We supply flying toys to a large retail chain, which reopens the price with us every year.
For next season we need a foldable camera quadcopter for beginners, flown indoors and in calm air.

1. Volume is 100,000 a year. Aim for a works cost of 17 US dollars without handset, with room for a yearly reduction.
2. Ready to fly, with its rotors protected against walls, it measures at most 370 x 370 x 65 mm. Folded by hand, and not counting any loose protectors packed beside it, it fits 200 x 200 x 65 mm.
3. It weighs under 250 g ready to fly, the registration limit in many of our markets.
4. It hovers for 18 minutes on one charge. The supply is 3.7 V nominal. The owner changes the battery without tools and charges it with our 5 V micro-B USB lead.
5. It sends live video to a phone. The view can be set anywhere from level to straight down.
6. It holds its place in a room without satellite reception, and works with our 2.4 GHz handset.
7. The pilot can tell front from rear by its lights.
8. Any rotor mount takes a 20 N knock, up or down. Once unfolded, it stays open against 3 N sideways at the mount.
9. A blocked rotor loses power within half a second.
10. It works from 0 to 40 °C, also after damp storage.
11. The owner can replace a propeller with a small cross-head screwdriver.

The maker is an ordinary toy firm with a toolroom, plastics shop, metalworking, finishing and assembly lines. Its suppliers cover castings, pressings, turned parts, springs, rubber, textiles, packaging, electronics, motors and batteries.

---

**What the brief turns into**

The mass budget starts at 164 g. The pieces, once sized, come to about 188 g, so I use 188 g for all loads. Each rotor then lifts 0.188 x 9.81 / 4 = 0.46 N in hover. The hardest structural case is the 20 N knock at a rotor mount.

**Lifting 188 g from one cheap cell**

1. *Large, slow propellers.* Ideal hover power is T^1.5 / √(2ρA). At 0.46 N it is 1.7 W for a 135 mm propeller and 3.5 W for a 65 mm one on a bare motor shaft. A 180 mm propeller with the same guard margin would make the aircraft 376 mm wide, over the limit. I take 135 mm.

2. *Geared brushed motors.* Brushless motors would last longer, but need four three-phase controllers. The price decides for 8.5 x 20 mm coreless brushed motors, each switched by one transistor. A 10-tooth pinion drives a 53-tooth wheel, 5.3 to 1. At the 3 A limit the rotor gets about 3 x 0.63 mN·m x 5.3 x 0.88 = 8.8 mN·m before no-load losses. It needs 8 at most, but those losses may use up the difference, so full thrust has to be measured. The tooth load is 8 N·mm / 7.95 mm = 1 N, so I choose an acetal wheel and a nylon pinion, whose wear is to be tested.

3. *One moulding sets the gear centres.* A nylon holder carries the motor seat and both bronze bushes, on axes 9.45 mm apart. The bushes' centres are 20 mm apart on a 2 mm steel shaft. Their seats are 0.09 mm tight, because nylon grows in damp. The motor is also glued.

4. *A 2,000 mAh cell.* Four motors at 2.1 A and about 0.4 A for electronics draw 8.8 A. That empties the cell in 13.6 minutes, or about 12 with a landing reserve. A 2,700 mAh cell adds some 13 g and cuts the estimated thrust reserve at half charge from 1.25 to 1.17 times the weight. It still would not give 18 minutes. I keep the reserve and report the shortfall.

**Arms that fold beside the body**

5. *Upright pivots, 46 mm arms.* Arms that fold downward would need long legs under them. Upright pivots keep the height unchanged. After 128° of fold the rotor axes on each side stand 32.9 mm apart, and the 31 mm pods clear each other by 1.9 mm. With 48 mm arms the axes would be 28.9 mm apart and the pods would collide.

6. *A hollow arm in two halves.* A solid beam is simpler but leaves the leads outside. The ABS halves form a box 6.4 mm deep with 1 mm walls, joined by keys and three screws. The knock gives 20 N x 37.7 mm = 754 N·mm at the fork's tip. With a section modulus of about 69 mm³ that is 11 MPa, if the halves bend as one.

7. *Forks whole with the lower shell.* Separate brackets would add four joints in the load path. The fork walls run into the shell to screw towers and webs. A hinge cover, keyed between the walls, forms each upper plate.

8. *A sprung wedge instead of a lock button.* An acetal plunger presses on one flank of a notch, so the arm bears on its stop without rattle. Seated, the spring gives 6 N/mm x 3 mm = 18 N, and 18 x tan 35° x 5 mm is about 60 N·mm. The rotor's reaction is at most 8 N·mm. To let go, the flank alone needs 24 x tan 35° x 5 = 84 N·mm. The target needs 3 N x 46 mm = 138 N·mm, so friction must supply the rest, at a greased nose. I estimate 200 N·mm in total, to be tested. The flank must become steeper: at 49° it gives 24 x tan 49° x 5 = 138 N·mm without friction.

**Walls, fingers and bags**

9. *Clip-on guards.* Full rings would protect all round but cost mass and could not fold. Each polypropylene guard covers 108° and reaches 8.8 mm beyond the blade tips. It lies about 20 mm below them, so it meets a flat wall first up to about 22° of lean. It pulls off for packing. Its open inner side lets a finger reach the blades, so each guard must become a full ring at blade height, still loose for packing. How it clips on, what it weighs, and the thrust and flight time it costs have to be worked out.

10. *Current sensing.* A shunt for each motor shows a blocked rotor, and the controller stops all four after 0.3 s.

**Seeing and holding still**

11. *A hand-tilted nose camera.* A servo would add mass and price for a view that may be set before take-off. Two O-rings, squeezed from 1.0 to 0.8 mm, hold the case by friction. One wall of the chin cover stops it at level and at 90° down.

12. *A second camera in the belly* measures drift over the floor. Red lamps in the front pods and blue ones behind show the heading.

**Power and leads**

13. *A cased battery that slides in from the tail.* A latch holds it and bevelled edges key it. The charger and micro-B socket sit in the pack, so a spare can charge alone. At 0.5 A a charge takes over 4 hours.

14. *Leads through the pivots.* Two motor leads and two lamp leads run in each beam. A silicone sleeve grips them, and 13 mm of slack in the fork covers the 8 mm that folding takes. The plugs are rated at 3 A, which sets the motor limit. That holds for AWG 22 wire; the 0.8 mm leads are thinner, so their heating has to be worked out.

**Making it at 100,000 a year**

- Shells, deck, arms, covers, button, camera case and battery case with its lid: injection-moulded ABS, mostly 1 to 1.2 mm walls. They part without side slides, which keeps the tools cheap.
- Propellers and guards: moulded polypropylene, which bends in a crash.
- Holder and pinion: nylon. Wheel and plunger: acetal. Lenses: diffusing polycarbonate.
- Hub caps: moulded ABS, chromed with the skirt masked.
- Rotor shafts: headed steel, knurled, drilled, tapped, hardened and ground.
- Detent springs: coiled music wire. Barometer foam: die-cut.
- Flight board: four layers. Charge board: two. All their parts sit on one side, except the battery header under the flight board. Two red and two blue lamp boards are made of FR4 too.
- Bought: motors, bushes, cell, cameras, Wi-Fi module, connectors, switch, O-rings, sleeves and screws.

**Assembly and service**

1. Press the pinion on the motor. Fit bushes, shaft and wheel to the holder, then press and glue the motor in.
2. Fit lens, lamp board, drive, plunger with spring, and sleeve into the arm. Screw its cover on.
3. Close the camera case, and fit it and the Wi-Fi module to the chin cover.
4. Fit the belly camera and chin to the lower shell, then the arms, hinge covers and pivot screws.
5. Screw down deck and flight board, plug in the leads, and add button and top cover.
6. Fit propellers, screws, caps and guards. Tape the cell into its case, add the charge board, cement the lid on and slide the pack in.

For a new propeller, lift the hub cap with a nail and undo one M1.6 screw.

**Check against the brief**

- Cost of 17 dollars: not costed. Brushed motors, hand tilt and slide-free moulds serve it. A priced parts list must show it, and the room for a yearly reduction.
- Size in flight: met, about 322 x 331 x 59 mm.
- Rotors protected against walls: only up to about 22° of lean, until the full rings are drawn.
- Folded size: met, about 154 x 172 x 59 mm with guards off, camera level and blades turned some 35° to the body.
- Under 250 g: met, about 188 g estimated, although over my own 164 g budget. Thrust binds the full rings sooner than the 62 g left. Closing the rims at their present section adds 4 x 330 x 2.6 x 3.5 mm of polypropylene, about 11 g, and leaves 1.25 x 188 / 199 = 1.18 times the weight at half charge. I refused a larger cell over such a loss, so the rings must be lighter or the motors stronger.
- 18 minutes: missed, about 12, and less with the full rings. Question to the buyer: is that enough, or may the price rise for brushless motors and a larger cell, whose flight time has to be worked out?
- 3.7 V, tool-free battery change, micro-B charging: met, but only outside the aircraft.
- View from level to straight down: met, 0 to 90° between stops. Live video: to be tested.
- Position hold and handset link: to be tested.
- Front and rear lights: red and blue, but under the pods. Whether a pilot sees them from above is to be tested; if not, the pods' sides must glow too.
- 20 N knock: to be tested. The seam is unglued and the knuckle is cut for the leads, so its stress has to be worked out.
- 3 N sideways: not shown, as the flank alone holds 84 / 46 = 1.8 N. The steeper one is to be tested, also after the plastic has crept.
- Blocked rotor: set to 0.3 s, to be tested. Below 3 x 0.37 / 3.7 = 30% duty a blocked motor never reaches the 3 A trip, which must be lower there.
- 0 to 40 °C and damp: to be tested, above all the nylon fits.
- Propeller change: one cross-head screw, but to be tested, since a hub cap at the tight end of its fit may resist a fingernail.

Weak spots: thrust is an estimated 1.5 times the weight on a full cell and only 1.25 at half charge, before the full rings are added. The guards leave the inner sides of the rotors open, and full folding means taking them off.

Open points, not yet in the model that follows:

- Full rings: they hold up its release.
- Flight time: the buyer's answer holds it up too, since it decides motors and cell.
- Detent: the steeper flank.
- Blocked rotor: the lower trip below 30% duty.

design.py (build123d, millimetres) builds the pieces and their assembly, and ends with product, the parts list, where each made piece names the folder of its shop programs. Its other words: bodies: what moves as one, the first standing still; joins: how the copies of a body hold; joints: a tree, each at 0 in the pose drawn; after: joints that move first; holds_by: the pair that keeps a setting, or hand, or load; stops: copies that meet at the end of a range; couples: gears, screws, belts and cables; followers: pushed along until they touch; springs: their two ends; cables: drawn only; order: each copy with the way it comes from, and how far; show: about six seconds of the product at work; comes_out: pulls right out; limbs: a latch, tab or flap that bends as part of its piece; yearly: how many are made in a year; spec: the ratings, loads, sizes and flows of such a product; drives: what moves each axis; tools: tool points with their payload; balances: it walks, flies, swims or balances; tolerances: datums, sizes and fits that matter, by piece. Part 1 of 3:

FILE: design.py
"""Folding camera quadcopter. The nose points to +x, the feet stand on z = 0."""

import math
from functools import cache

from build123d import *


# Mouldings and screws
WALL, THIN = 1.05, 1.0  # lower shell and pods; top cover, beams and cases
DRAFT = 0.6
PLAY = 0.15
LEAD_IN = 0.4  # chamfer of pins, keys and bores
SEAM = 22.5  # shells, beams and pods all part at this height
SCREW, SCREW_LENGTH = 1.7, 6  # tapping screws of shells, chin and pivots
PILOT, CLEAR, BOSS, HEAD_ROOM, TOWER = 1.3, 1.9, 3.6, 3.5, 5.3
SMALL_SCREW, SMALL_LENGTH = 1.4, 4  # tapping screws of beams, deck and board; the pods' are longer
SMALL_PILOT, SMALL_CLEAR, SMALL_BOSS, SMALL_HEAD_ROOM = 1.1, 1.6, 3.2, 2.9
SEAT = 1.2  # plastic under a screw's head

# Body
NOSE, TAIL, HALF_WIDTH = 75, -74, 27
NOSE_BOW, TAIL_BOW, NOSE_CORNER, TAIL_CORNER = 130, 260, 10.5, 10
BELLY, CHIN, BELLY_STEP, BELLY_EDGE = 7.5, 5, (18, 23), 5.5
FLOOR = BELLY + WALL
EAVE, SHOULDER_RUN, SHOULDER_RISE = 32.8, 18, 10
CROWN = [(-78, 34.6, 30), (-65, 37.2, 32.2), (-50, 39.2, 32.4), (-22, 41.4, 32.6), (0, 42.2, 33.4), (22, 42.2, 33.2), (45, 40.8, 31.4), (60, 39, 31.8), (78, 35, 29.4)]  # x, z in the middle, z 30 to the side
CANOPY = [(65, 0), (63.6, 13), (56, 20.3), (45, 20), (21, 16), (0, 15.4), (-22, 17.6), (-52, 22.4), (-66, 21.6), (-71, 14), (-72, 0)]
CANOPY_STEP = 0.5
SIDE_VENTS, SIDE_VENT_Y, SIDE_VENT = (-1, 5.5, 12), 21.6, (4, 3.4)
BUTTON_X, BUTTON_D, BUTTON_TAIL, BUTTON_NECK, BUTTON_GAP, BUTTON_BOTTOM, BUTTON_EAR = 35, 8.8, 8.5, 3.8, 0.35, 39.9, 5.9
FEET, FOOT = [(47, 20.6), (-47, 18.6)], (12, 2.8)
CORNER_SCREWS, WAIST_SCREWS = [(x, s * 22.7) for x in (58, -58) for s in (1, -1)], [(16.8, s * 20) for s in (1, -1)]
SHELL_SCREWS = CORNER_SCREWS + WAIST_SCREWS
TOWER_WEB, GUIDE_TOP = 4.8, FLOOR + 2.6  # the width of the corner towers' webs; the top of the battery's guides
SLOT_X, SLOT_PITCH, SLOT_WIDTH, MIDDLE_SLOTS, SIDE_SLOTS = 4.5, 4.6, 1.6, 13, 8
BAY_X, BAY_HALF, BAY_TOP = 24.5, 19, 12.3  # the chin cover closes this bay
CHIN_HOLES, CHIN_HOLE, CHIN_PITCH = (45, 6, 5), 1.9, 6.1  # middle x, rows, columns
CHIN_SCREWS = [(x, s * 16.1) for x in (33, 63.5) for s in (1, -1)]
DECK_X, DECK_HALF, DECK_TAIL_HALF = (-66, 8), 19.8, 11
DECK_SCREWS = [(x, s * 22.4) for x in (-28, 2) for s in (1, -1)]
FLOW_X, FLOW_SIDE, FLOW_HOLE, AERIAL_HOLE = 17.5, 8, 6.4, (21.5, 12.5)
BELLY_SEAM = (13, 13.6)

# Arms, in their own frame: the pivot at the origin, the beam along +x, folding toward +y
PIVOT_X, PIVOT_Y, ARM_ANGLE, ARM_LENGTH, FOLD = 62, 49.2, 60, 46, 128
FORK_BOTTOM, FORK_FLOOR, FORK_TOP, COVER_TOP = 16.8, 18, 27, 28.3
FORK_TIP, FORK_HALF, FORK_FLARE, FORK_CORNER = 8.3, 8, 0.058, 6.5
KNUCKLE_R, KNUCKLE_HALF, KNUCKLE_WALL, HEEL = 7.6, 4.35, 1.2, 6.2
BEAM_HALF, BEAM_TAPER, BEAM_DEPTH, BEAM_SCREW_X = 7.4, 0.045, 3.2, 27
BEAM_FLOOR, BEAM_CEILING = SEAM - BEAM_DEPTH + THIN, SEAM + BEAM_DEPTH - THIN
LOWER_PIVOT, UPPER_PIVOT, PIVOT_TOP = 5.4, 4.8, 19.9
FORK_KEYS, FORK_KEY_DEPTH = {1: (-27, -22), -1: (-17, -12)}, 3.2
BEAM_KEYS, BEAM_KEY_DEPTH, KEY_THICK, KEY_PLAY = [(9.5, 13.5), (24, 28)], 2, 1.25, 0.08
CAM_R, CAM_WALL, CAM_TOP, NOTCH_SPARE = 5.4, 1.3, 22.4, 0.4  # the arm turns on the fork's notched cam
DETENT_TIP, DETENT_NOSE, DETENT_FLANK, DETENT_HALF, DETENT_STROKE = 4.35, 0.6, 35, 1.6, 1.2
DETENT_HEAD, DETENT_HEAD_HALF, SPRING_PIN, SPRING_SEAT = (10.2, 11.4), 2.1, (2.5, 3), 21.4
SPRING_D, SPRING_WIRE, SPRING_COILS, SPRING_FREE = 4, 0.65, 8, 13  # 6 N/mm: 18 N seated, 24 N lifted; the arm lets go at 0.2 N m, 4.5 N on the pod
SPRING_FITTED = SPRING_SEAT - DETENT_HEAD[1]
CABLE_WAY, CABLE_SLIT = (125, 219), (68, 2.1)  # at the knuckle's back: from and to which angle; at its side: from which angle, height
SLEEVE, SLEEVE_SQUEEZE = (1.5, 2.5, 4), 0.5  # bore, outside and length; it is stretched over the four leads
SLEEVE_AT = (17.7, -3.7, BEAM_CEILING - (SLEEVE[1] - SLEEVE_SQUEEZE) / 2)
# The leads in the fork: 13 mm of slack, of which folding takes 8
SLACK_LOOP = [(-11, -3.8), (-14.6, -5.2), (-16.8, -2), (-16.6, 3), (-18.6, 6.2), (-22, 6), (-23.4, 2.6), (-24.4, -0.6), (-26.5, -1.5)]
POD_R, POD_BOTTOM, POD_EDGE, CAP_EAVE, CAP_TOP, CAP_R = 15.5, 8.5, 4.7, 32.6, 38, 10
CAP_SLOTS, CAP_SILL = [(0, 3.6), (60, 5), (-60, 5), (120, 5), (-120, 5)], 31.2  # angle, width
HUMP_R, HUMP_TOP, HUMP_WINDOW = 5.8, 38.4, 7.4
POD_SCREW_Y, POD_SCREW_LENGTH, POD_TOWER, POD_DRAFT = 12.7, 6, 4.85, 1.2
LENS_R, LENS_BOTTOM, LENS_RIM, LENS_RIBS = 10, 6, 1, (2, 3.6, 5.2, 6.8, 8.4)
LEDGE, LENS_SEAT = POD_BOTTOM + WALL, 7.9  # the pod's floor and the radius of its opening
LAMP_X, LAMP_SIZE, LAMP_CORNER, LAMP_Z = 5.4, (6, 19.6, 0.8), 1.5, LEDGE + THIN
LAMP_LED, LAMP_PAD, LEAD_HOLE = 0.8, (1.5, 8.4), 0.7  # inboard of the board's middle
LAMP_PEG, LAMP_PEG_HOLE, LAMP_LEG, LEG_D = (1.5, 5.4), 1.2, (1.2, 7.6), 2.4  # outboard of it
FENCE_ARC, FENCE_TOP, PINION_WALL = (76, 160), 12.1, (2.4, 8.6, 14.7)  # the lamp leads' gutter; the wall's y, inner end and top

# Rotor drive, about the rotor's axis
MODULE, PINION_TEETH, WHEEL_TEETH, SHIFT, BACKLASH = 0.3, 10, 53, 0.3, 0.08  # 5.3 to 1
CENTRES = MODULE * (PINION_TEETH + WHEEL_TEETH) / 2
MOTOR_D, MOTOR_LENGTH, MOTOR_SHAFT, MOTOR_Z = 8.5, 20, 1, 16  # 8620 coreless motor
MOTOR_TIP, MOTOR_AMPS = 4.4, 3  # the shaft's end under the can; the controller's current limit
SHAFT_D, SHAFT_END, HEX_AF, HEX_Z, TAP_DEPTH, TAP_DRILLED = 2, 10.6, 2.6, (38.3, 50), 4.6, 5.8
KNURL_D, SHAFT_SHOULDER = 1.5, 14.2  # the knurl's crests rise to 1.7 and pass the bushes; the shoulder sets 0.5 of end float
BUSH_D, BUSH_LENGTH, BUSH_Z = 4, 3, (15.1, 35.1)
BUSH_SEAT = BUSH_D - 0.09  # seats and end float allow for the nylon holder's growth in damp and warmth
PRESS_BAND = [-0.04, 0.04]  # limits of the moulded diameters of plain press fits
TUBE_D, NEST_D, NEST_TOP, HOLDER_BOTTOM = 5.9, 10.5, 28, 15
WHEEL_Z, WHEEL_FACE, WHEEL_HUB, WHEEL_HUB_D, PINION_Z, PINION_FACE = 12.6, 1.8, (11, 14.8), 3.8, 10.9, 3.9
PROP_R, HUB_D, HUB_Z, STEM_D, STEM_Z, CAP_SEAT = 67.5, 7.6, (47, 55.1), 4.9, 41, 5.4
# Blade rows: radius, trailing edge y and z, leading edge y and z, thickness
BLADE = [(2.5, -2, 48.6, 2, 52.6, 1.7), (10, -5, 49.5, 4.3, 53.7, 1.4), (21, -8.9, 50.4, 7.6, 54.7, 1.2), (68, -5.5, 51.4, 4.9, 53.7, 1)]
BLADE_LAND, CAMBER = 0.7, 0.045
HUB_CAP_D, HUB_CAP_HEIGHT = 8.4, 3.6
CAP_SKIRT, CAP_SKIRT_D, NAIL_NOTCH = 2.4, CAP_SEAT + 0.09, (2.6, 0.7)
GUARD_R, GUARD_RIM, GUARD_HALF_ANGLE, SPOKE = 75, 2.6, 54, 2.9
GUARD_RISE = [(16, 19.9, 2.6), (30, 19.7, 2.6), (43, 20.8, 2.6), (56, 23.6, 2.7), (68, 28, 3), (78, 33, 3.7)]  # radius, height, depth
GUARD_BAND, GUARD_NOTCH, GUARD_SLIT = (17.8, 18.3, 60), (6, 19.7), (13.2, 21.5)  # radius, bottom, half angle; half width, bottom
CATCH_X, CATCH_HALF, CATCH_ANGLE, GUARD_CLIP, PRONG_TIP = -1.6, 3, 50, 0.8, -4.3  # the guard pulls off at 12 to 17 N

# Nose camera, about its trunnions
TILT_X, TILT_Z, TILT = 70, 10.5, 90
CAMERA_WIDTH, CAMERA_HEIGHT, CAMERA_BACK, CAMERA_FRONT, CAMERA_CORNER = 21, 16, 4.5, 5.3, 2.8
EYE_Z, EYE_D, TRUNNION, NOTCH_HALF, CAMERA_WALL = 3.8, 6.8, 3.2, 10.8, 1.2
RING, CRADLE_Y = (3, 1), (11.3, 13.3)  # each friction ring is squeezed 20%
RIBBON_LOOP = [(62.6, 15.4), (61.4, 20), (60, 25), (56.4, 26.8), (52.8, 24.4), (51, 17), (49.8, 11.4)]  # x, z: 14 mm more than the full tilt takes

# Battery and boards
CELL, CELL_X, CELL_GUARD, VOLTS = (60, 34, 10), -31, 2, 3.7  # the protection board adds to the pouch's length
PACK_FRONT, PACK_HALF, PACK_Z, PACK_SIDE = 8.6, 18.45, (8.7, 21.3), 1.1  # 1.6 is free over the cell, for it to swell
PACK_NOSE, PACK_BEVEL, LID_LIP, PULL_TAB = 1.1, 1.6, 1, (4.5, 16, 1.4)  # the tab's reach, width and ridge
CELL_ROOM = (CELL_X - CELL[0] / 2 - 0.3, CELL_X + CELL[0] / 2 + CELL_GUARD + 0.3)
LATCH_ROOT, LATCH_HALF, LATCH_LENGTH, LATCH_THICK, LATCH_LIFT, SLIT = -15, 4.6, 7.1, 1.5, 5.6, 0.8  # the tongue lies across the tail; its root's y
LATCH_FRONT = CELL_ROOM[0] - THIN - SLIT
BARB_X, BARB, NUB, TAIL_CUT = -66.4, 0.9, (2.6, 4.4, 3), -69  # the nub's length, width and height under the belly
CHARGER, CHARGER_CORNER, CHARGER_X, CHARGER_Z = (34.2, 10.8, 0.8), 1, 2.8, 15.8  # it stands across the pack's nose
CHARGE_LAMP, THERMISTOR_PAD = (7.4, 3.9), (0, -4)
USB, USB_Y, USB_PEGS, USB_LEGS = (7.5, 5, 2.5), 14.4, (-1.46, 2.5, 0.85), (1.24, 3.5, 1.3, 0.6)  # USB 2.0 micro-B socket, for a 6.9 x 1.85 plug
CONTACT_Z, CONTACT_X, CONTACT_PITCH, CONTACT_HOLE = 17, 12, 5, 1.6
PLUG_HALF, PLUG_RIB = 4.5, (1.2, 1)  # the header's guide ribs
BOARD_X, BOARD_HALF, BOARD_CORNER, BOARD_Z, BOARD_THICK = (-20, 44), 15, 2, 26, 1
BOARD_TOP = BOARD_Z + BOARD_THICK
BOARD_SCREWS = [(x, s * 11.8) for x in (-16.8, 40.8) for s in (1, -1)]
EH_PITCH, EH_HOLE, EH_WIDTH, EH_HEIGHT, EH_MATED = 2.5, 0.95, 3.8, 6, 8.1  # JST EH, 3 A
ARM_SOCKETS, WIFI_SOCKET = [(28, 11.4), (-6, -11.4), (28, -11.4), (-6, 11.4)], (26.5, 0)
BAROMETER, SWITCH_HEIGHT, SWITCH_TRAVEL, PLUNGER_D = (18.5, 0), 5, 0.25, 3.5
FOAM, FOAM_WINDOW = (7, 2, 1), 3.8  # side, thickness, corner
RADIO_AERIAL = [(-18.4, 0, BOARD_TOP), (-19, 0, 32), (-23, 0, 37), (-42.6, 0, 37.6)]  # a quarter wave, 31 mm of wire
WIFI, WIFI_X, WIFI_Z = (26, 22, 3), 44, 7.3

# Name, hand (1: arm A, -1: its mirror image B), end (1: front), the propeller's angle
ARMS = [("front left", 1, 1, -37.8), ("rear right", 1, -1, -27.5), ("front right", -1, 1, 30.3), ("rear left", -1, -1, 34)]


def lean(height, angle=DRAFT):
    return abs(height) * math.tan(math.radians(angle))


def polar(radius, angle):
    return radius * math.cos(math.radians(angle)), radius * math.sin(math.radians(angle))


def pivot_place(hand, end):
    return Location((end * PIVOT_X, hand * end * PIVOT_Y, 0), (0, 0, hand * ARM_ANGLE + 90 - 90 * end))


def rotor_place(hand, end):
    return pivot_place(hand, end) * Pos(ARM_LENGTH, 0, 0)


def at_all_corners(shape):
    """A feature of the front left fork, drawn about its pivot, at all four forks."""
    return [(shape if hand > 0 else shape.mirror(Plane.XZ)).moved(pivot_place(hand, end)) for _, hand, end, _ in ARMS]


def post(x, y, d, root, tip, draft=DRAFT):
    """A round boss or core pin, d across at its root."""
    plane = Plane((x, y, root), x_dir=(1, 0, 0), z_dir=(0, 0, tip - root))
    if not draft:
        return Solid.make_cylinder(d / 2, abs(tip - root), plane)
    return Solid.make_cone(d / 2, d / 2 - lean(tip - root, draft), abs(tip - root), plane)


def prism(corners, root, tip, draft=DRAFT):
    """A straight-sided feature with these corners at its root, drafted toward its tip."""
    base = Wire.make_polygon([(x, y, root) for x, y in corners])
    inward = math.copysign(lean(tip - root, draft), draft * sum(a[0] * b[1] - b[0] * a[1] for a, b in zip(corners, corners[1:] + corners[:1])))
    top = []
    for before, here, after in zip(corners[-1:] + corners, corners, corners[1:] + corners[:1]):
        a, b = ((Vector(q) - Vector(p)).normalized().rotate(Axis.Z, 90) for p, q in ((before, here), (here, after)))
        top.append(Vector(*here, tip) + (a + b) * (inward / (1 + a.dot(b))))
    return Solid.make_loft([base, Wire.make_polygon(top)], ruled=True)


def rib(x0, x1, y0, y1, root, tip, draft=DRAFT):
    return prism([(x0, y0), (x1, y0), (x1, y1), (x0, y1)], root, tip, draft)


def sector(r0, r1, start, stop, z0, z1):
    section = Face(Wire.make_polygon([(r0, 0, z0), (r1, 0, z0), (r1, 0, z1), (r0, 0, z1)]))
    return Solid.revolve(section, stop - start, Axis.Z).rotate(Axis.Z, start)


def pointed(solid, way, size=LEAD_IN):
    """A pin or key with a lead-in round its upper (1) or lower (-1) end."""
    return solid.chamfer(size, None, solid.faces().sort_by(Axis.Z)[-1 if way > 0 else 0].outer_wire().edges())


def funnel(x, y, d, mouth, way, size=LEAD_IN):
    """The lead-in of a bore that runs up (1) or down (-1) from its mouth."""
    return post(x, y, d + 2 * size, mouth, mouth + way * (size + 0.1), 45)


def bar(corners, along):
    """A straight feature with these corners at one end."""
    return Solid.extrude(Face(Wire.make_polygon(corners)), along)


def within(features, *rooms):
    """Bosses and ribs, trimmed to the room that they stand in."""
    limit = rooms[0].fuse(*rooms[1:]) if rooms[1:] else rooms[0]
    return [feature & limit for feature in features]


def screw_well(x, y, mouth, seat, head=HEAD_ROOM, shank=CLEAR, through=SEAT):
    """The counterbore and hole for a screw that goes in from below."""
    return post(x, y, head, seat, mouth, -DRAFT).fuse(post(x, y, shank, seat, seat + through, 0))


# ---------------------------------------------------------------- the body's skin

def plan(inset, z, corner=None):
    half = HALF_WIDTH - inset
    front = NOSE - NOSE_BOW + math.sqrt((NOSE_BOW - inset) ** 2 - half**2)
    back = TAIL + TAIL_BOW - math.sqrt((TAIL_BOW - inset) ** 2 - half**2)
    with BuildSketch(Plane.XY.offset(z)) as outline:
        with BuildLine():
            ThreePointArc((front, -half), (NOSE - inset, 0), (front, half))
            Line((front, half), (back, half))
            ThreePointArc((back, half), (TAIL + inset, 0), (back, -half))
            Line((back, -half), (front, -half))
        make_face()
        fillet([v for v in outline.vertices() if v.X > 0], corner or NOSE_CORNER - inset)
        fillet([v for v in outline.vertices() if v.X < 0], corner or TAIL_CORNER - inset)
    return outline.sketch


@cache
def hull(inset=0.0):
    """The body below the seam, so far inside its skin."""
    with BuildPart() as body:
        loft([plan(inset + lean(SEAM), 0), plan(inset, SEAM)], ruled=True)
        with BuildSketch(Plane.XZ) as side:
            step = [(BELLY_STEP[0] + inset / 4, BELLY + inset), (BELLY_STEP[1] + inset / 4, CHIN + inset)]
            Polygon((TAIL - 5, BELLY + inset), *step, (NOSE + 5, CHIN + inset), (NOSE + 5, SEAM + 1), (TAIL - 5, SEAM + 1), align=None)
            fillet([v for v in side.vertices() if abs(v.X - step[0][0]) < 0.1], 8 + inset)
            fillet([v for v in side.vertices() if abs(v.X - step[1][0]) < 0.1], 12 - inset)
        extrude(amount=HALF_WIDTH + 5, both=True, mode=Mode.INTERSECT)
        low = [e for e in body.edges() if e.bounding_box().max.Z < FLOOR + 2]
        fillet([e for e in low if e.bounding_box().size.X > 0.1], BELLY_EDGE - inset)
    return body.part.solid()


@cache
def crown(drop):
    """All that lies under the canopy's top, dropped so far."""
    rows = []
    for x, middle, side in CROWN:
        left, right = (x, 30, side - drop), (x, -30, side - drop)
        foot = Wire.make_polygon([left, (x, 30, BAY_TOP), (x, -30, BAY_TOP), right], close=False)
        rows.append(Wire([Edge.make_three_point_arc(right, (x, 0, middle - drop), left), *foot.edges()]))
    return Solid.make_loft(rows)


@cache
def roof(inset=0.0):
    """The body above the seam, so far inside its skin: wall, shoulder and crown."""
    eave = EAVE - inset / 2
    with BuildPart() as body:
        loft([plan(inset, SEAM), plan(inset + lean(eave - SEAM), eave), plan(inset + SHOULDER_RUN, eave + SHOULDER_RISE, 4)], ruled=True)
        add(crown(CANOPY_STEP + inset), mode=Mode.INTERSECT)
    return body.part.solid()


def bay(out, top=None):
    return rib(BAY_X - out, NOSE + 5, -BAY_HALF - out, BAY_HALF + out, CHIN - 1, top or BAY_TOP + out)


def nose_opening():
    return (bay(0, SEAM) & rib(60, NOSE + 5, -30, 30, 0, SEAM, 0)).cut(hull(WALL + PLAY))


def tail_opening():
    half = PACK_HALF + 0.1
    return rib(TAIL - 3, TAIL_CUT, -half, half, CHIN, SEAM + 1, -DRAFT).fuse(rib(TAIL - 2, TAIL_CUT + 5, -half, half, FLOOR, SEAM + 1, 0))


def flow_pod(wall):
    """The boss under the belly that holds the flow camera; with no wall, the room in it."""
    half = FLOW_SIDE / 2 + PLAY + wall
    if wall:
        return rib(FLOW_X - half, BAY_X + 0.5, -half, half, BELLY + WALL / 2, CHIN)
    return rib(FLOW_X - half, FLOW_X + half, -half, half, CHIN + WALL, FLOOR + 1, 0)


def fork_side(side, inset, y):
    """Where the fork's side, so far inside its face, crosses the line at y on the body."""
    along, across = polar(1, ARM_ANGLE)[::-1]
    half = FORK_HALF + FORK_TIP * FORK_FLARE - inset
    x = (y - PIVOT_Y - side * half * across) / (along - side * FORK_FLARE * across)
    return x, side * (half - x * FORK_FLARE)


def fork_plan(inset, z, root=HALF_WIDTH - THIN):
    tip, half = FORK_TIP - inset, FORK_HALF - inset
    with BuildSketch(Plane.XY.offset(z)) as outline:
        Polygon(fork_side(-1, inset, root + inset), (tip, -half), (tip, half), fork_side(1, inset, root + inset), align=None)
        fillet(outline.vertices().group_by(Axis.X)[-1], FORK_CORNER - inset)
    return outline.sketch


def fork_lug(side, x0, x1, gap):
    """The corners of a lug that lies along the inside of a fork's wall, so far from it."""
    def wall(x):
        return FORK_HALF + (FORK_TIP - x) * FORK_FLARE - WALL
    return [(x, side * (wall(x) - inset)) for x, inset in ((x0, gap), (x1, gap), (x1, KEY_THICK + 0.1), (x0, KEY_THICK + 0.1))]


def fork_buttress(side, insets, start, end, root):
    """The fork's wall, carried on inside the shell from y = start to end."""
    return prism([fork_side(side, inset, y) for inset, y in ((insets[0], start), (insets[0], end), (insets[1], end), (insets[1], start))], root, FORK_TOP)


def detent_wedge(half):
    """The plunger's nose in plan, out to that half width."""
    back = DETENT_TIP + (half - DETENT_NOSE / 2) * math.tan(math.radians(DETENT_FLANK))
    return [(back, half), (DETENT_TIP, DETENT_NOSE / 2), (DETENT_TIP, -DETENT_NOSE / 2), (back, -half)]


def cam():
    """The arm's lower pivot, notched for open and folded. A notch is deeper than the nose, which rests on one flank and presses the arm to its stop"""
    lead = NOTCH_SPARE / math.tan(math.radians(DETENT_FLANK))
    with BuildPart() as ring:
        add(pointed(post(0, 0, 2 * CAM_R, FORK_FLOOR, CAM_TOP), 1))
        add(post(0, 0, 2 * (CAM_R - CAM_WALL), FORK_FLOOR, CAM_TOP, -DRAFT), mode=Mode.SUBTRACT)
        add(post(0, 0, LOWER_PIVOT, FORK_FLOOR, PIVOT_TOP))
        for angle, side in ((0, -1), (FOLD, 1)):
            add(rib(1.6, CAM_R - CAM_WALL + 0.3, side * lead - 1.9, side * lead + 1.9, FORK_FLOOR, CAM_TOP).rotate(Axis.Z, angle))
            notch = [(x - NOTCH_SPARE, y + side * lead) for x, y in detent_wedge(3.6)]
            add([prism(notch, BEAM_FLOOR - 0.3, CAM_TOP, 0).rotate(Axis.Z, angle), prism(notch, CAM_TOP - LEAD_IN, CAM_TOP + 0.1, -45).rotate(Axis.Z, angle)], mode=Mode.SUBTRACT)
        add(post(0, 0, UPPER_PIVOT + 0.2, PIVOT_TOP, CAM_TOP, 0), mode=Mode.SUBTRACT)
    return ring.part.solid()


def beam_half(x):
    return BEAM_HALF - x * BEAM_TAPER


def trough():
    """The room in a fork: a stop block on the closed side, and a window whose edge the folded beam meets."""
    inner, outer = (tuple(Vector(x, beam_half(x)).rotate(Axis.Z, FOLD))[:2] for x in (15.7, 22))
    sill = HALF_WIDTH + 0.4
    corners = [(-HEEL, -12), (12, -12), (12, outer[1]), outer, inner, fork_side(1, WALL, sill), fork_side(-1, WALL, sill),
               (-HEEL - 3, -7.9), (-HEEL - 1.6, -HEEL), (-HEEL, -HEEL)]
    return prism(corners, FORK_FLOOR, FORK_TOP + 1, -DRAFT)


def fork():
    with BuildPart() as part:
        loft([fork_plan(lean(z - SEAM), z) for z in (FORK_BOTTOM, SEAM, FORK_TOP)], ruled=True)
        chamfer([e for e in part.edges().group_by(Axis.Z)[0] if e.bounding_box().max.X > -5], 0.4)
        add(trough(), mode=Mode.SUBTRACT)
        cable_way = [fork_side(side, WALL - 0.06, y) for side, y in ((-1, 24), (-1, 29), (1, 29), (1, 24))]
        add(prism(cable_way, SEAM, FORK_TOP + 1, -DRAFT), mode=Mode.SUBTRACT)
        add(cam())
        # Stops before and behind the hinge cover's keys, so that the cover is the fork's upper flange
        taper = lean(FORK_TOP - FORK_FLOOR)
        for side, (x0, x1) in FORK_KEYS.items():
            add([prism(fork_lug(side, x, x + 2.2, -0.4), FORK_FLOOR, FORK_TOP) for x in (x0 - KEY_PLAY - 2.2 + taper, x1 + KEY_PLAY - taper)])
    return part.part.solid()


def lower_wells():
    wells = [screw_well(x, y, CHIN - 1, FORK_TOP - SEAT) for x, y in SHELL_SCREWS]
    return wells + at_all_corners(screw_well(0, 0, FORK_BOTTOM - 1, PIVOT_TOP - SEAT))


def plug_post(side):
    """Its groove takes a rib of the battery's header, and with it the push and pull of the pack"""
    half, inner, top = PLUG_RIB[0] / 2 + 0.05, PLUG_HALF + 0.05, CONTACT_Z + 2
    groove = rib(CONTACT_X - half, CONTACT_X + half, side * (inner - 1), side * (inner + PLUG_RIB[1]), CONTACT_Z - 2.6, top + 1, -DRAFT)
    return rib(CONTACT_X - half - 1.3, CONTACT_X + half + 1.3, side * inner, side * (inner + PLUG_RIB[1] + 1.2), BELLY, top).cut(groove)


def pack_key(side):
    """It fills the room under the pack's bevel, and stops a pack that is upside down at the mouth"""
    y, size = PACK_HALF + 0.25, PACK_BEVEL + 0.15
    return bar([(TAIL_CUT + 0.5, side * v, z) for v, z in ((y, FLOOR + size), (y - size - 0.3, FLOOR - 0.3), (y, FLOOR - 0.3))], (6, 0, 0))


def make_lower_shell():
    with BuildPart() as shell:
        add([hull(), flow_pod(WALL)])
        add([bay(0), hull(WALL).cut(bay(WALL))], mode=Mode.SUBTRACT)
        # Buttresses and screw towers that carry the forks, deck bosses, battery guides and stops
        inside = at_all_corners(fork_buttress(1, (-0.2, WALL + 0.4), HALF_WIDTH - THIN / 2, 19.2, CHIN))
        for screws, half in ((CORNER_SCREWS, TOWER_WEB / 2), (WAIST_SCREWS, 0.6)):
            for x, y in screws:
                inside += [post(x, y, TOWER, FORK_TOP, CHIN, -DRAFT), rib(x - half, x + half, y, math.copysign(HALF_WIDTH, y), CHIN, SEAM)]
        # A web joins each corner tower fully to the bay's wall or the battery's guide beside it
        for x, y in CORNER_SCREWS:
            inside.append(rib(x - TOWER_WEB / 2, x + TOWER_WEB / 2, math.copysign(BAY_HALF, y), y, CHIN, BAY_TOP + WALL if x > 0 else GUIDE_TOP))
        for x, y in DECK_SCREWS:
            inside += [post(x, y, SMALL_BOSS, SEAM, BELLY, -DRAFT), rib(x - 0.6, x + 0.6, y, math.copysign(HALF_WIDTH, y), BELLY, SEAM - 2)]
        for s in (1, -1):
            inside.append(rib(TAIL_CUT + 3, PACK_FRONT, s * (PACK_HALF + 0.15), s * (PACK_HALF + 0.15 + THIN), BELLY, GUIDE_TOP))
            inside.append(rib(PACK_FRONT, PACK_FRONT + THIN, s * 9, s * 16, BELLY, FLOOR + 2.5, 0))
            inside.append(rib(BELLY_SEAM[0] - 0.6, BELLY_SEAM[1] + 0.6, s * (PLUG_HALF + 1), s * (WAIST_SCREWS[0][1] - 1), BELLY, FLOOR + 0.3, 0))
            inside += [plug_post(s), rib(CONTACT_X + 1, BAY_X, s * (PLUG_HALF + 0.2), s * (PLUG_HALF + 0.2 + THIN), CHIN, FLOOR + 3)]
        add(within(inside, hull(WALL / 2).cut(bay(WALL / 2)), rib(TAIL, NOSE, -HALF_WIDTH, HALF_WIDTH, SEAM, FORK_TOP, 0)))
        # The bay's ceiling: cable window, camera notch, trunnion caps, bosses for chin and board
        add([nose_opening(), tail_opening(), flow_pod(0), rib(29, 58, -8.5, 8.5, BAY_TOP - 1, BAY_TOP + 2, 0)], mode=Mode.SUBTRACT)
        add([pack_key(s) for s in (1, -1)])
        add(rib(TILT_X - CAMERA_BACK - 1.5, NOSE, -CRADLE_Y[0], CRADLE_Y[0], BAY_TOP - 1, BAY_TOP + 2, 0), mode=Mode.SUBTRACT)
        for s in (1, -1):
            add(rib(TILT_X - 2.7, TILT_X + 2.7, s * CRADLE_Y[0], s * CRADLE_Y[1], BAY_TOP, TILT_Z + 0.1, 0))
        add([trunnion_seat(), *ring_lead_ins()], mode=Mode.SUBTRACT)
        add([post(x, y, BOSS, BAY_TOP + WALL, BAY_TOP + 5.5) for x, y in CHIN_SCREWS])
        add([post(x, y, SMALL_BOSS, BOARD_Z, BAY_TOP + WALL, -DRAFT) for x, y in BOARD_SCREWS if x > 0])
        add([*at_all_corners(fork()), *at_all_corners(fork_buttress(-1, (0.1, WALL + KEY_THICK + 0.35), 29.5, CORNER_SCREWS[0][1] + 1, FORK_FLOOR))])
        for x, y in FEET:
            for s in (1, -1):
                with BuildSketch(Plane.XY.offset(FLOOR if x < 0 else CHIN + WALL)) as sole:
                    with Locations((x, s * y)):
                        RectangleRounded(*FOOT, 1.2)
                extrude(amount=-(FLOOR if x < 0 else CHIN + WALL), taper=3)
        # Belly: three rows of vents, and the catch for the battery's barb with a way out for its nub
        with BuildSketch(Plane.XY.offset(BELLY - 1)):
            with Locations([(SLOT_X - k * SLOT_PITCH, 0) for k in range(MIDDLE_SLOTS)]):
                SlotOverall(7.6, SLOT_WIDTH, rotation=90)
            for s in (1, -1):
                with Locations([(SLOT_X - 3 - k * SLOT_PITCH, s * 11.4) for k in range(SIDE_SLOTS)]):
                    SlotOverall(10.5, SLOT_WIDTH, rotation=-s * 52)
            with Locations((BARB_X - PLAY, 0)):
                Rectangle(LATCH_FRONT - BARB_X + 0.7, 2 * LATCH_HALF + 1, align=(Align.MIN, Align.CENTER))
                Rectangle(BARB_X - TAIL_CUT + 1, NUB[1] + 0.8, align=(Align.MAX, Align.CENTER))
        extrude(amount=WALL + 1.2, mode=Mode.SUBTRACT)
        # The flow camera's eye, the aerial's hole, and the seam across the belly
        add([post(FLOW_X, 0, FLOW_HOLE, CHIN - 1, CHIN + WALL, 0), post(*AERIAL_HOLE, 2, CHIN - 1, FLOOR, 0)], mode=Mode.SUBTRACT)
        add([rib(*BELLY_SEAM, s * (FLOW_SIDE / 2 + PLAY + WALL + 0.3), s * (WAIST_SCREWS[0][1] - 1), BELLY - 1, BELLY + 0.25, 0) for s in (1, -1)], mode=Mode.SUBTRACT)
        add(lower_wells(), mode=Mode.SUBTRACT)
        add([post(x, y, PILOT, BAY_TOP, BAY_TOP + 5.5, 0) for x, y in CHIN_SCREWS], mode=Mode.SUBTRACT)
        add([post(x, y, SMALL_PILOT, SEAM, SEAM - 4, 0) for x, y in DECK_SCREWS], mode=Mode.SUBTRACT)
        add([post(x, y, SMALL_PILOT, BOARD_Z, BOARD_Z - 4, 0) for x, y in BOARD_SCREWS if x > 0], mode=Mode.SUBTRACT)
    return shell.part


def trunnion_seat():
    reach = CRADLE_Y[1] + 0.5
    return Solid.make_cylinder(TRUNNION / 2 + 0.1, 2 * reach, Plane((TILT_X, -reach, TILT_Z), z_dir=(0, 1, 0)))


def ring_lead_ins():
    """The cradles open toward their split, so that the friction rings slide in"""
    section = [(LEAD_IN, 0), (-0.1, 1.1), (-0.1, -1.1)]
    return [bar([(TILT_X - 2.8, s * (CRADLE_Y[0] + y), TILT_Z + z) for y, z in section], (5.6, 0, 0)) for s in (1, -1)]


def camera_notch():
    return rib(TILT_X - CAMERA_BACK, NOSE + 3, -NOTCH_HALF, NOTCH_HALF, CHIN - 1, SEAM + 1, -DRAFT)


def chin_wells():
    return [screw_well(x, y, CHIN - 1, BAY_TOP - SEAT) for x, y in CHIN_SCREWS]


def make_chin_cover():
    with BuildPart() as chin:
        add(hull())
        add(hull(WALL), mode=Mode.SUBTRACT)
        add(bay(-PLAY, SEAM + 1), mode=Mode.INTERSECT)
        # Screw towers, the camera's stop wall and cradles, rails for the Wi-Fi module
        inside = [post(x, y, TOWER - 0.1, BAY_TOP, CHIN, -DRAFT) for x, y in CHIN_SCREWS]
        inside.append(rib(TILT_X - CAMERA_BACK - 1.2, TILT_X - CAMERA_BACK + 1, -CRADLE_Y[0] - 1.2, CRADLE_Y[0] + 1.2, CHIN, BAY_TOP - 0.2))
        inside += [rib(TILT_X - CAMERA_BACK, NOSE, s * (CRADLE_Y[0] - lean(TILT_Z - CHIN)), s * CRADLE_Y[1], CHIN, TILT_Z - 0.1) for s in (1, -1)]
        inside += [rib(WIFI_X - 11, WIFI_X + 11, s * 8.6, s * 9.6, CHIN, WIFI_Z, 0) for s in (1, -1)]
        add(within(inside, hull(WALL / 2)))
        add([camera_notch(), trunnion_seat(), *ring_lead_ins(), *chin_wells()], mode=Mode.SUBTRACT)
        with BuildSketch(Plane.XY.offset(CHIN - 1)):
            with Locations((CHIN_HOLES[0], 0)), GridLocations(CHIN_PITCH, CHIN_PITCH, *CHIN_HOLES[1:]):
                Circle(CHIN_HOLE / 2)
        extrude(amount=WALL + 1.2, mode=Mode.SUBTRACT)
    return chin.part


def fork_notches():
    corners = [fork_side(side, -PLAY, y) for side, y in ((-1, 24.9), (-1, 31), (1, 31), (1, 24.9))]
    return at_all_corners(prism(corners, SEAM - 1, COVER_TOP + 0.05))


@cache
def canopy(inset=0.0):
    """The raised panel on the roof, so far inside its skin."""
    rim = 1.3 * inset
    points = [(x * (1 - rim / abs(CANOPY[-1][0])), max(y - rim, 0)) for x, y in CANOPY]
    with BuildPart() as panel:
        with BuildSketch(Plane.XY.offset(EAVE - 2)):
            with BuildLine():
                Spline(*points, tangents=((0, 1), (0, -1)), tangent_scalars=(1, 1))
                Line(points[-1], points[0])
            make_face()
        extrude(amount=SHOULDER_RISE + 4, dir=(0, 0, 1))
        mirror(about=Plane.XZ)
        add(crown(inset), mode=Mode.INTERSECT)
    return panel.part.solid()


def make_top_cover():
    with BuildPart() as cover:
        add([canopy(), roof()])
        # A brow over each fork
        for end in (1, -1):
            for s in (1, -1):
                add(rib(end * 37.4, end * 60.4, s * (HALF_WIDTH - 2.5), s * (HALF_WIDTH + 1.3), COVER_TOP + 0.05, COVER_TOP + 1.7, 25))
        add(rib(NOSE - 2, NOSE + 0.25, -11.5, 11.5, SEAM, SEAM + 2.8))  # a flat land over the camera
        add([roof(THIN), canopy(THIN), *fork_notches()], mode=Mode.SUBTRACT)
        # Screw bosses, and lugs that find the lower shell's wall
        inside = [post(x, y, d, FORK_TOP, EAVE + 6, -DRAFT) for screws, d in ((CORNER_SCREWS, BOSS + 0.6), (WAIST_SCREWS, BOSS)) for x, y in screws]
        for x in (-20, 22):
            for s in (1, -1):
                inside.append(rib(x - 2, x + 2, s * (HALF_WIDTH - WALL - 1.2), s * (HALF_WIDTH - 0.3), EAVE + 2, SEAM))
                inside.append(rib(x - 1.8, x + 1.8, s * (HALF_WIDTH - WALL - 1.05), s * (HALF_WIDTH - WALL - 0.1), SEAM, SEAM - 1.5, 3))
        add(within(inside, roof(THIN / 3), rib(TAIL, NOSE, -HALF_WIDTH, HALF_WIDTH, SEAM, BELLY, 0)))
        add([post(x, y, PILOT, FORK_TOP, FORK_TOP + SCREW_LENGTH, 0) for x, y in CORNER_SCREWS], mode=Mode.SUBTRACT)
        add([post(x, y, PILOT + 0.05, FORK_TOP, FORK_TOP + SCREW_LENGTH + 2) for x, y in WAIST_SCREWS], mode=Mode.SUBTRACT)
        # Side vents, and the power button's keyhole
        with BuildSketch(Plane.XY.offset(EAVE)):
            with Locations([(x, s * SIDE_VENT_Y) for x in SIDE_VENTS for s in (1, -1)]):
                RectangleRounded(*SIDE_VENT, 0.6)
        extrude(amount=SHOULDER_RISE, mode=Mode.SUBTRACT)
        extrude(keyhole(BUTTON_GAP, EAVE), amount=SHOULDER_RISE + 2, mode=Mode.SUBTRACT)
    return cover.part


def keyhole(grow, z):
    with BuildSketch(Plane.XY.offset(z)) as outline:
        with Locations((BUTTON_X, 0)):
            Circle(BUTTON_D / 2 + grow)
            RectangleRounded(BUTTON_TAIL + grow, BUTTON_NECK + 2 * grow, 0.5, align=(Align.MAX, Align.CENTER))
    return outline.sketch


def make_power_button():
    """Flush with the canopy; its stem sits over the switch's plunger, and two ears trap it under the cover."""
    plunger = BOARD_TOP + SWITCH_HEIGHT
    with BuildPart() as button:
        extrude(keyhole(0, BUTTON_BOTTOM), amount=4)
        add(crown(-0.05), mode=Mode.INTERSECT)
        add(post(BUTTON_X, 0, 4.8, BUTTON_BOTTOM, BUTTON_BOTTOM + 4, 0).cut(crown(0.25)), mode=Mode.SUBTRACT)  # finger dish
        add([post(BUTTON_X, 0, PLUNGER_D + 2.1, BUTTON_BOTTOM, plunger - 1), rib(BUTTON_X - 1.5, BUTTON_X + 1.5, -BUTTON_EAR, BUTTON_EAR, BUTTON_BOTTOM, BUTTON_BOTTOM - 1.2)])
        add([post(BUTTON_X, 0, PLUNGER_D + 0.1, plunger - 1, plunger, 0), post(BUTTON_X, 0, 2.6, plunger, BUTTON_BOTTOM + 0.3)], mode=Mode.SUBTRACT)
    return button.part


def make_deck():
    """The battery bay's roof, which carries the flight board's rear end"""
    waist = DECK_SCREWS[0][0]
    with BuildPart() as deck:
        with BuildSketch(Plane.XY.offset(SEAM)):
            with Locations((DECK_X[1], 0)):
                RectangleRounded(DECK_X[1] - DECK_X[0], 2 * DECK_TAIL_HALF, 2, align=(Align.MAX, Align.CENTER))
                RectangleRounded(DECK_X[1] - waist + 2, 2 * DECK_HALF, 2, align=(Align.MAX, Align.CENTER))
            with Locations([(x, 0) for x, y in DECK_SCREWS if y > 0]):
                SlotCenterToCenter(2 * DECK_SCREWS[0][1], 5, rotation=90)
            with Locations((-48, 0)):
                RectangleRounded(30, 16, 3, mode=Mode.SUBTRACT)
            with Locations((-12.5, 0)):
                RectangleRounded(25, 18, 4, mode=Mode.SUBTRACT)
            with Locations((-7, 0)):
                RectangleRounded(12, 31, 3, mode=Mode.SUBTRACT)
            with Locations((DECK_X[1], 0)):
                RectangleRounded(9, 8, 1, mode=Mode.SUBTRACT)  # the battery plug's blades pass here
            with Locations(DECK_SCREWS):
                Circle(SMALL_CLEAR / 2, mode=Mode.SUBTRACT)
        extrude(amount=THIN)
        for s in (1, -1):
            add(rib(waist, DECK_X[1] - 2, s * (PACK_HALF + 0.3), s * DECK_HALF, SEAM, SEAM - 2.5, 0))
        for x, y in BOARD_SCREWS[:2]:
            add(post(x, y, SMALL_BOSS, SEAM + THIN, BOARD_Z, 0))
            add(post(x, y, SMALL_PILOT, SEAM, BOARD_Z, 0), mode=Mode.SUBTRACT)
    return deck.part


# ---------------------------------------------------------------- arms

def mirrored(shape):
    with BuildPart() as other_hand:
        add(shape)
        mirror(about=Plane.XZ, mode=Mode.REPLACE)
    return other_hand.part


@cache
def make_hinge_cover_a():
    with BuildPart() as cover:
        extrude(fork_plan(lean(FORK_TOP - SEAM), FORK_TOP), amount=COVER_TOP - FORK_TOP, dir=(0, 0, 1))
        chamfer([e for e in cover.edges().group_by(Axis.Z)[-1] if e.bounding_box().max.X > -5], 0.7)
        # Two arrowheads, one on the other
        for inset, tip, top in ((1.8, (-1, 0), 0.35), (5, (-15.5, -0.5), 0.7)):
            add(prism([fork_side(-1, inset, HALF_WIDTH + 1.6), tip, fork_side(1, inset, HALF_WIDTH + 1.6)], COVER_TOP, COVER_TOP + top, 0))
        # The pivot, and two keys between the fork's walls
        add(pointed(post(0, 0, UPPER_PIVOT, FORK_TOP, PIVOT_TOP), -1))
        add([pointed(prism(fork_lug(side, *ends, 0.1), FORK_TOP, FORK_TOP - FORK_KEY_DEPTH), -1, 0.3) for side, ends in FORK_KEYS.items()])
        add(post(0, 0, PILOT, PIVOT_TOP, FORK_TOP, 0), mode=Mode.SUBTRACT)
    return cover.part


def make_hinge_cover_b():
    return mirrored(make_hinge_cover_a())


def beam(side, inset):
    """Half the beam and its knuckle, above (1) or below (-1) the seam. The square heel is the stop when open."""
    end = ARM_LENGTH - 10
    corners = [(0, beam_half(0) - inset), (0, inset - beam_half(0)), (end, inset - beam_half(end)), (end, beam_half(end) - inset)]
    if not inset:
        corners[1:2] = [(0, -3), (-HEEL + 1.5, -3), (-HEEL + 0.5, -5.4), (-HEEL, -5.8), (-HEEL, -beam_half(-HEEL))]
    half = prism(corners, SEAM, SEAM + side * (BEAM_DEPTH - inset))
    if not inset:
        half = half.chamfer(0.5, None, [e for e in half.edges().group_by(Axis.Z)[-1 if side > 0 else 0] if e.length > 20])
    wall = inset * KNUCKLE_WALL / THIN
    return [half, post(0, 0, 2 * (KNUCKLE_R - wall), SEAM, SEAM + side * (KNUCKLE_HALF - (wall if side > 0 else inset)))]


def cup(inset):
    radius, bottom = POD_R - inset, POD_BOTTOM + inset
    with BuildPart() as body:
        add(post(ARM_LENGTH, 0, 2 * radius, SEAM, bottom, POD_DRAFT))
        fillet(body.edges().group_by(Axis.Z)[0], POD_EDGE - inset)
    return body.part.solid()


def cap(inset):
    with BuildPart() as body:
        with BuildSketch(Plane.XZ):
            eave = (POD_R - inset - lean(CAP_EAVE - SEAM, POD_DRAFT), CAP_EAVE - 0.4 * inset)
            Polygon((0, SEAM), (POD_R - inset, SEAM), eave, (CAP_R - inset / 2, CAP_TOP - inset), (0, CAP_TOP - inset), align=None)
        revolve()
        add(post(-CENTRES, 0, 2 * (HUMP_R - inset), CAP_SILL - 1, HUMP_TOP - inset))
    return body.part.solid().moved(Pos(ARM_LENGTH, 0, 0))


def arm_wells():
    wells = [screw_well(ARM_LENGTH, s * POD_SCREW_Y, POD_BOTTOM - 1, SEAM - THIN - SEAT, SMALL_HEAD_ROOM, SMALL_CLEAR) for s in (1, -1)]
    return wells + [screw_well(BEAM_SCREW_X, 0, SEAM - BEAM_DEPTH - 1, SEAM - BEAM_DEPTH + SEAT, SMALL_HEAD_ROOM, SMALL_CLEAR, THIN)]


def beam_lug(side, x0, x1, gap):
    return [(x, side * (beam_half(x) - THIN - inset)) for x, inset in ((x0, gap), (x1, gap), (x1, KEY_THICK), (x0, KEY_THICK))]


def pod_gussets(root):
    """The beam's walls, carried on inside the pod"""
    return [rib(ARM_LENGTH - POD_R, ARM_LENGTH - 11.2, s * 5.3, s * 6.5, root, SEAM) for s in (1, -1)]


def plunger_way():
    return rib(DETENT_TIP - 1, DETENT_HEAD[0], -DETENT_HALF - 0.08, DETENT_HALF + 0.08, BEAM_FLOOR, SEAM + 1, 0)


def lamp_nest(side):
    """Half the lamp board's rest with its peg, and the walls that keep a lamp lead out of the gears"""
    (x, y), (wall, end, top) = LAMP_PEG, PINION_WALL
    peg = post(LAMP_X + x, side * y, LAMP_PEG_HOLE - 0.1, LAMP_Z, LAMP_Z + LAMP_SIZE[2] + 0.6, 0)
    features = [rib(LAMP_X + 0.7, LAMP_X + 2.3, side * (y - 0.9), side * (LAMP_LEG[1] + 1), POD_BOTTOM, LAMP_Z, 0), pointed(peg, 1, 0.3),
                sector(LENS_SEAT - 0.2, LENS_SEAT + THIN, *sorted(side * angle for angle in FENCE_ARC), POD_BOTTOM, FENCE_TOP),
                *(rib(-POD_R, reach - end, side * wall, side * (wall + THIN + 0.1), POD_BOTTOM, z) for reach, z in ((0.8, FENCE_TOP), (0, top)))]
    return [feature.moved(Pos(ARM_LENGTH, 0, 0)) for feature in features]


def guard_socket():
    return [rib(ARM_LENGTH + 5, ARM_LENGTH + POD_R + 1, -half, half, bottom, SEAM + 1, 0) for half, bottom in (GUARD_NOTCH, GUARD_SLIT)]


@cache
def make_arm_a():
    with BuildPart() as arm:
        add([*beam(-1, 0), cup(0)])
        add([*beam(-1, THIN), cup(WALL)], mode=Mode.SUBTRACT)
        add(guard_socket(), mode=Mode.SUBTRACT)
        # Screw towers
        for s in (1, -1):
            add(post(ARM_LENGTH, s * POD_SCREW_Y, POD_TOWER, SEAM - THIN, POD_BOTTOM, -DRAFT) & cup(WALL / 4))
            add(rib(ARM_LENGTH - 2, ARM_LENGTH + 2, s * POD_SCREW_Y, s * POD_R, POD_BOTTOM, SEAM - THIN) & cup(WALL / 2))
        add(post(BEAM_SCREW_X, 0, SMALL_HEAD_ROOM + 2 * THIN, BEAM_FLOOR, BEAM_FLOOR + SEAT, 0))
        # Gussets, the lamp's nest, stops for the cover's keys and the sleeve's saddle
        add(within([*pod_gussets(POD_BOTTOM), *lamp_nest(1), *lamp_nest(-1)], cup(WALL / 2)))
        for x0, x1 in BEAM_KEYS:
            add([prism(beam_lug(s, x, x + 1.8, -0.3), BEAM_FLOOR, SEAM, 0) for x in (x0 - KEY_PLAY - 1.8, x1 + KEY_PLAY) for s in (1, -1)])
        x, y, z = SLEEVE_AT
        add(rib(x - 0.6, x + 0.6, THIN / 2 - beam_half(x), y + 1.4, BEAM_FLOOR, SEAM, 0))
        add(rib(x - 0.6, x + 0.6, y - 1.4, y + 1.4, SEAM, z - (SLEEVE[1] - SLEEVE_SQUEEZE) / 2, 0))
        # The ring that turns on the cam, the plunger's guide, and the spring's seat with its buttress and two rails that tie it to the guide
        add(post(0, 0, 2 * KNUCKLE_R - 0.6, SEAM - KNUCKLE_HALF + THIN / 2, SEAM, 0))
        add(rib(CAM_R, DETENT_HEAD[0] - NOTCH_SPARE, -DETENT_HALF - 1.3, DETENT_HALF + 1.3, BEAM_FLOOR, SEAM, 0))
        half = DETENT_HEAD_HALF + 0.1
        add([rib(CAM_R, SPRING_SEAT + 1.2, s * half, s * (half + THIN), BEAM_FLOOR, SEAM, 0) for s in (1, -1)])
        add([rib(SPRING_SEAT - lean(SEAM - BEAM_FLOOR), SPRING_SEAT + 1.2, -half - 0.1, half + 0.1, BEAM_FLOOR, BEAM_CEILING - 0.2), rib(SPRING_SEAT + 0.5, BEAM_SCREW_X - 2, -0.55, 0.55, BEAM_FLOOR, BEAM_CEILING - 1)])
        bore, bottom = 2 * CAM_R + 0.2, SEAM - KNUCKLE_HALF
        add([plunger_way(), post(0, 0, bore, bottom, SEAM), funnel(0, 0, bore, bottom, 1), post(ARM_LENGTH, 0, 2 * LENS_SEAT, LENS_BOTTOM, FENCE_TOP + 0.1, 0), *arm_wells()], mode=Mode.SUBTRACT)
    return arm.part


def make_arm_b():
    return mirrored(make_arm_a())

def cap_openings():
    """The motor's window, through which its leads drop into the beam, and the cable way at the back of the knuckle."""
    window = rib(ARM_LENGTH - POD_R - 0.4, ARM_LENGTH - CENTRES - 1, -HUMP_WINDOW / 2, HUMP_WINDOW / 2, SEAM - 1, HUMP_TOP - WALL)
    (start, stop), (first, height) = CABLE_WAY, CABLE_SLIT
    cable_way = prism([(0, 0), polar(9, start), polar(11, (start + stop) / 2), polar(9, stop)], SEAM - 1, SEAM + KNUCKLE_HALF - THIN - 0.4)
    # A slit carries it on round the side, so that the leads run straight into the fork when folded; outside it reads as a wider seam
    slit = prism([(0, 0), polar(9, first), polar(10, (first + start) / 2), polar(9, start + 5)], SEAM - 1, SEAM + height)
    return [window, cable_way, slit]


def cap_slots():
    return [rib(CAP_R + 0.4, POD_R + 1, -width / 2, width / 2, CAP_SILL, CAP_TOP + 1, -DRAFT).rotate(Axis.Z, angle).moved(Pos(ARM_LENGTH, 0, 0)) for angle, width in CAP_SLOTS]


@cache
def make_arm_cover_a():
    with BuildPart() as cover:
        add([*beam(1, 0), cap(0)])
        add([*beam(1, THIN), cap(WALL), *cap_openings(), *cap_slots()], mode=Mode.SUBTRACT)
        # Bosses, the pivot's collar, a stop over the motor, and keys that make the two halves one box
        for s in (1, -1):
            add(post(ARM_LENGTH, s * POD_SCREW_Y, SMALL_BOSS, SEAM, CAP_TOP, -DRAFT) & cap(WALL / 2))
            add(rib(ARM_LENGTH - 1.3, ARM_LENGTH + 1.3, s * POD_SCREW_Y, s * POD_R, CAP_TOP, SEAM) & cap(WALL / 2))
            add(post(ARM_LENGTH, s * POD_SCREW_Y, SMALL_PILOT, SEAM, SEAM + 5, 0), mode=Mode.SUBTRACT)
            for ends in BEAM_KEYS:
                add([prism(beam_lug(s, *ends, -0.3), SEAM, SEAM + BEAM_DEPTH - THIN / 2, -DRAFT), pointed(prism(beam_lug(s, *ends, 0.1), SEAM, SEAM - BEAM_KEY_DEPTH), -1, 0.3)])
        add(within(pod_gussets(CAP_TOP), cap(WALL / 2)))
        add(post(BEAM_SCREW_X, 0, SMALL_BOSS, BEAM_CEILING, BEAM_FLOOR + SEAT))
        add(post(BEAM_SCREW_X, 0, SMALL_PILOT, SEAM - BEAM_DEPTH, SEAM + BEAM_DEPTH - 0.65, 0), mode=Mode.SUBTRACT)
        add(post(0, 0, UPPER_PIVOT + 2.5, SEAM + KNUCKLE_HALF - THIN, SEAM + 2.4, 0))
        add(post(ARM_LENGTH - CENTRES + 1.5, 0, 1.6, HUMP_TOP - WALL, MOTOR_Z + MOTOR_LENGTH + 0.1, 0))
        add([post(0, 0, UPPER_PIVOT + 0.2, SEAM, FORK_TOP + 1, 0), post(ARM_LENGTH, 0, TUBE_D - 0.1, CAP_EAVE, HUMP_TOP + 1, 0)], mode=Mode.SUBTRACT)
        add([funnel(0, 0, UPPER_PIVOT + 0.2, SEAM + KNUCKLE_HALF, -1, 0.3), funnel(ARM_LENGTH, 0, TUBE_D - 0.1, CAP_TOP - WALL, 1)], mode=Mode.SUBTRACT)
    return cover.part


def make_arm_cover_b():
    return mirrored(make_arm_cover_a())


def make_detent_plunger():
    """It lies along the beam, and its greased nose drops into the cam's notches; its head keeps it in the arm when that is taken out"""
    with BuildPart() as plunger:
        with BuildSketch(Plane.XY.offset(SEAM)):
            Polygon((DETENT_HEAD[0], DETENT_HALF), *detent_wedge(DETENT_HALF), (DETENT_HEAD[0], -DETENT_HALF), align=None)
            with Locations((DETENT_HEAD[0], 0)):
                Rectangle(DETENT_HEAD[1] - DETENT_HEAD[0], 2 * DETENT_HEAD_HALF, align=(Align.MIN, Align.CENTER))
        extrude(amount=SEAM - BEAM_FLOOR - 0.08, both=True)
        add(along_x(pointed(post(0, SEAM, SPRING_PIN[0], DETENT_HEAD[1], DETENT_HEAD[1] + SPRING_PIN[1], 0), 1)))
    return plunger.part


def make_detent_spring():
    with BuildPart() as spring:
        with BuildSketch():
            Circle(SPRING_D / 2)
            Circle(SPRING_D / 2 - SPRING_WIRE, mode=Mode.SUBTRACT)
        extrude(amount=SPRING_FITTED)
    return spring.part


def make_lens():
    """It goes in from outside, and its rim passes a landing's knock to the pod's floor."""
    edge, spigot = POD_BOTTOM - LENS_RIM, LENS_SEAT - 0.05
    sag = (edge - LENS_BOTTOM) / LENS_R**2
    with BuildPart() as lens:
        with BuildSketch(Plane.XZ):
            with BuildLine():
                inner = (spigot - WALL, LENS_BOTTOM + WALL + sag * (spigot - WALL) ** 2)
                TangentArc((0, LENS_BOTTOM), (LENS_R, edge), tangent=(1, 0))
                Polyline((LENS_R, edge), (LENS_R, POD_BOTTOM), (spigot, POD_BOTTOM), (spigot, LEDGE - 0.3), (spigot - 0.3, LEDGE), (spigot - WALL, LEDGE), inner)
                TangentArc((0, LENS_BOTTOM + WALL), inner, tangent=(1, 0))
                Line((0, LENS_BOTTOM), (0, LENS_BOTTOM + WALL))
            make_face()
        revolve()
        # Ribs spread the light
        with BuildSketch(Plane.XZ):
            for radius in LENS_RIBS:
                Polygon(*((radius + out, LENS_BOTTOM + sag * (radius + out) ** 2 + up) for out, up in ((-0.5, 0.15), (0, -0.2), (0.5, 0.15))), align=None)
        revolve()
    return lens.part


def make_lamp_board():
    """Its lamp looks down through the lens; it lies on the pod's pegs, and its solder joints stand outside the gear"""
    with BuildPart() as board:
        with BuildSketch():
            RectangleRounded(*LAMP_SIZE[:2], LAMP_CORNER)
            with Locations([(-LAMP_PEG[0], s * LAMP_PEG[1]) for s in (1, -1)]):
                Circle(LAMP_PEG_HOLE / 2, mode=Mode.SUBTRACT)
            with Locations(LAMP_PAD, (LAMP_PAD[0], -LAMP_PAD[1])):
                Circle(LEAD_HOLE / 2, mode=Mode.SUBTRACT)
        extrude(amount=LAMP_SIZE[2])
    return board.part


# ---------------------------------------------------------------- rotor drive

def nest_slot():
    return prism([(-CENTRES, 0), (-CENTRES - 6, -5.4), (-CENTRES - 6, 5.4)], MOTOR_Z, NEST_TOP + 1, -DRAFT)


def holder_bores():
    """From above: the upper bush's seat, the shaft's way and the motor's seat, whose foot and crush ribs are 0.08 under its can."""
    top = BUSH_Z[1]
    crush_ribs = [post(*polar(MOTOR_D / 2 + 0.36, angle), 0.8, MOTOR_Z, NEST_TOP - 0.8, 0) for angle in (0, 115, -115)]
    seat = post(0, 0, MOTOR_D + 0.04, MOTOR_Z + 3, NEST_TOP, -DRAFT).cut(*crush_ribs).fuse(post(0, 0, MOTOR_D - 0.08, MOTOR_Z, MOTOR_Z + 3, 0))
    lead_ins = [funnel(0, 0, BUSH_SEAT, CAP_TOP, -1, 0.3), funnel(-CENTRES, 0, MOTOR_D + 0.2, NEST_TOP, -1, 0.35)]
    return [post(0, 0, BUSH_SEAT, top, CAP_TOP, 0), post(0, 0, 3, top, BUSH_Z[0] + BUSH_LENGTH), seat.moved(Pos(-CENTRES, 0, 0)), nest_slot(), *lead_ins]


def prong_ramps():
    """They lead the guard's prongs under the holder's plate."""
    x, z = LAMP_X + LAMP_LEG[0] + LEG_D / 2 + 0.1, SEAM - THIN
    return [bar([(x - 0.9, s * 1.8, z), (x + 1, s * 1.8, z), (x + 1, s * 1.8, z + 0.6), (x, s * 1.8, z + 0.6)], (0, s * 4, 0)) for s in (1, -1)]


def catch_flank(depth):
    """Where the flank behind the guard's catch lies so far in from the catch's side."""
    return CATCH_X - depth / math.tan(math.radians(CATCH_ANGLE)), CATCH_HALF - depth
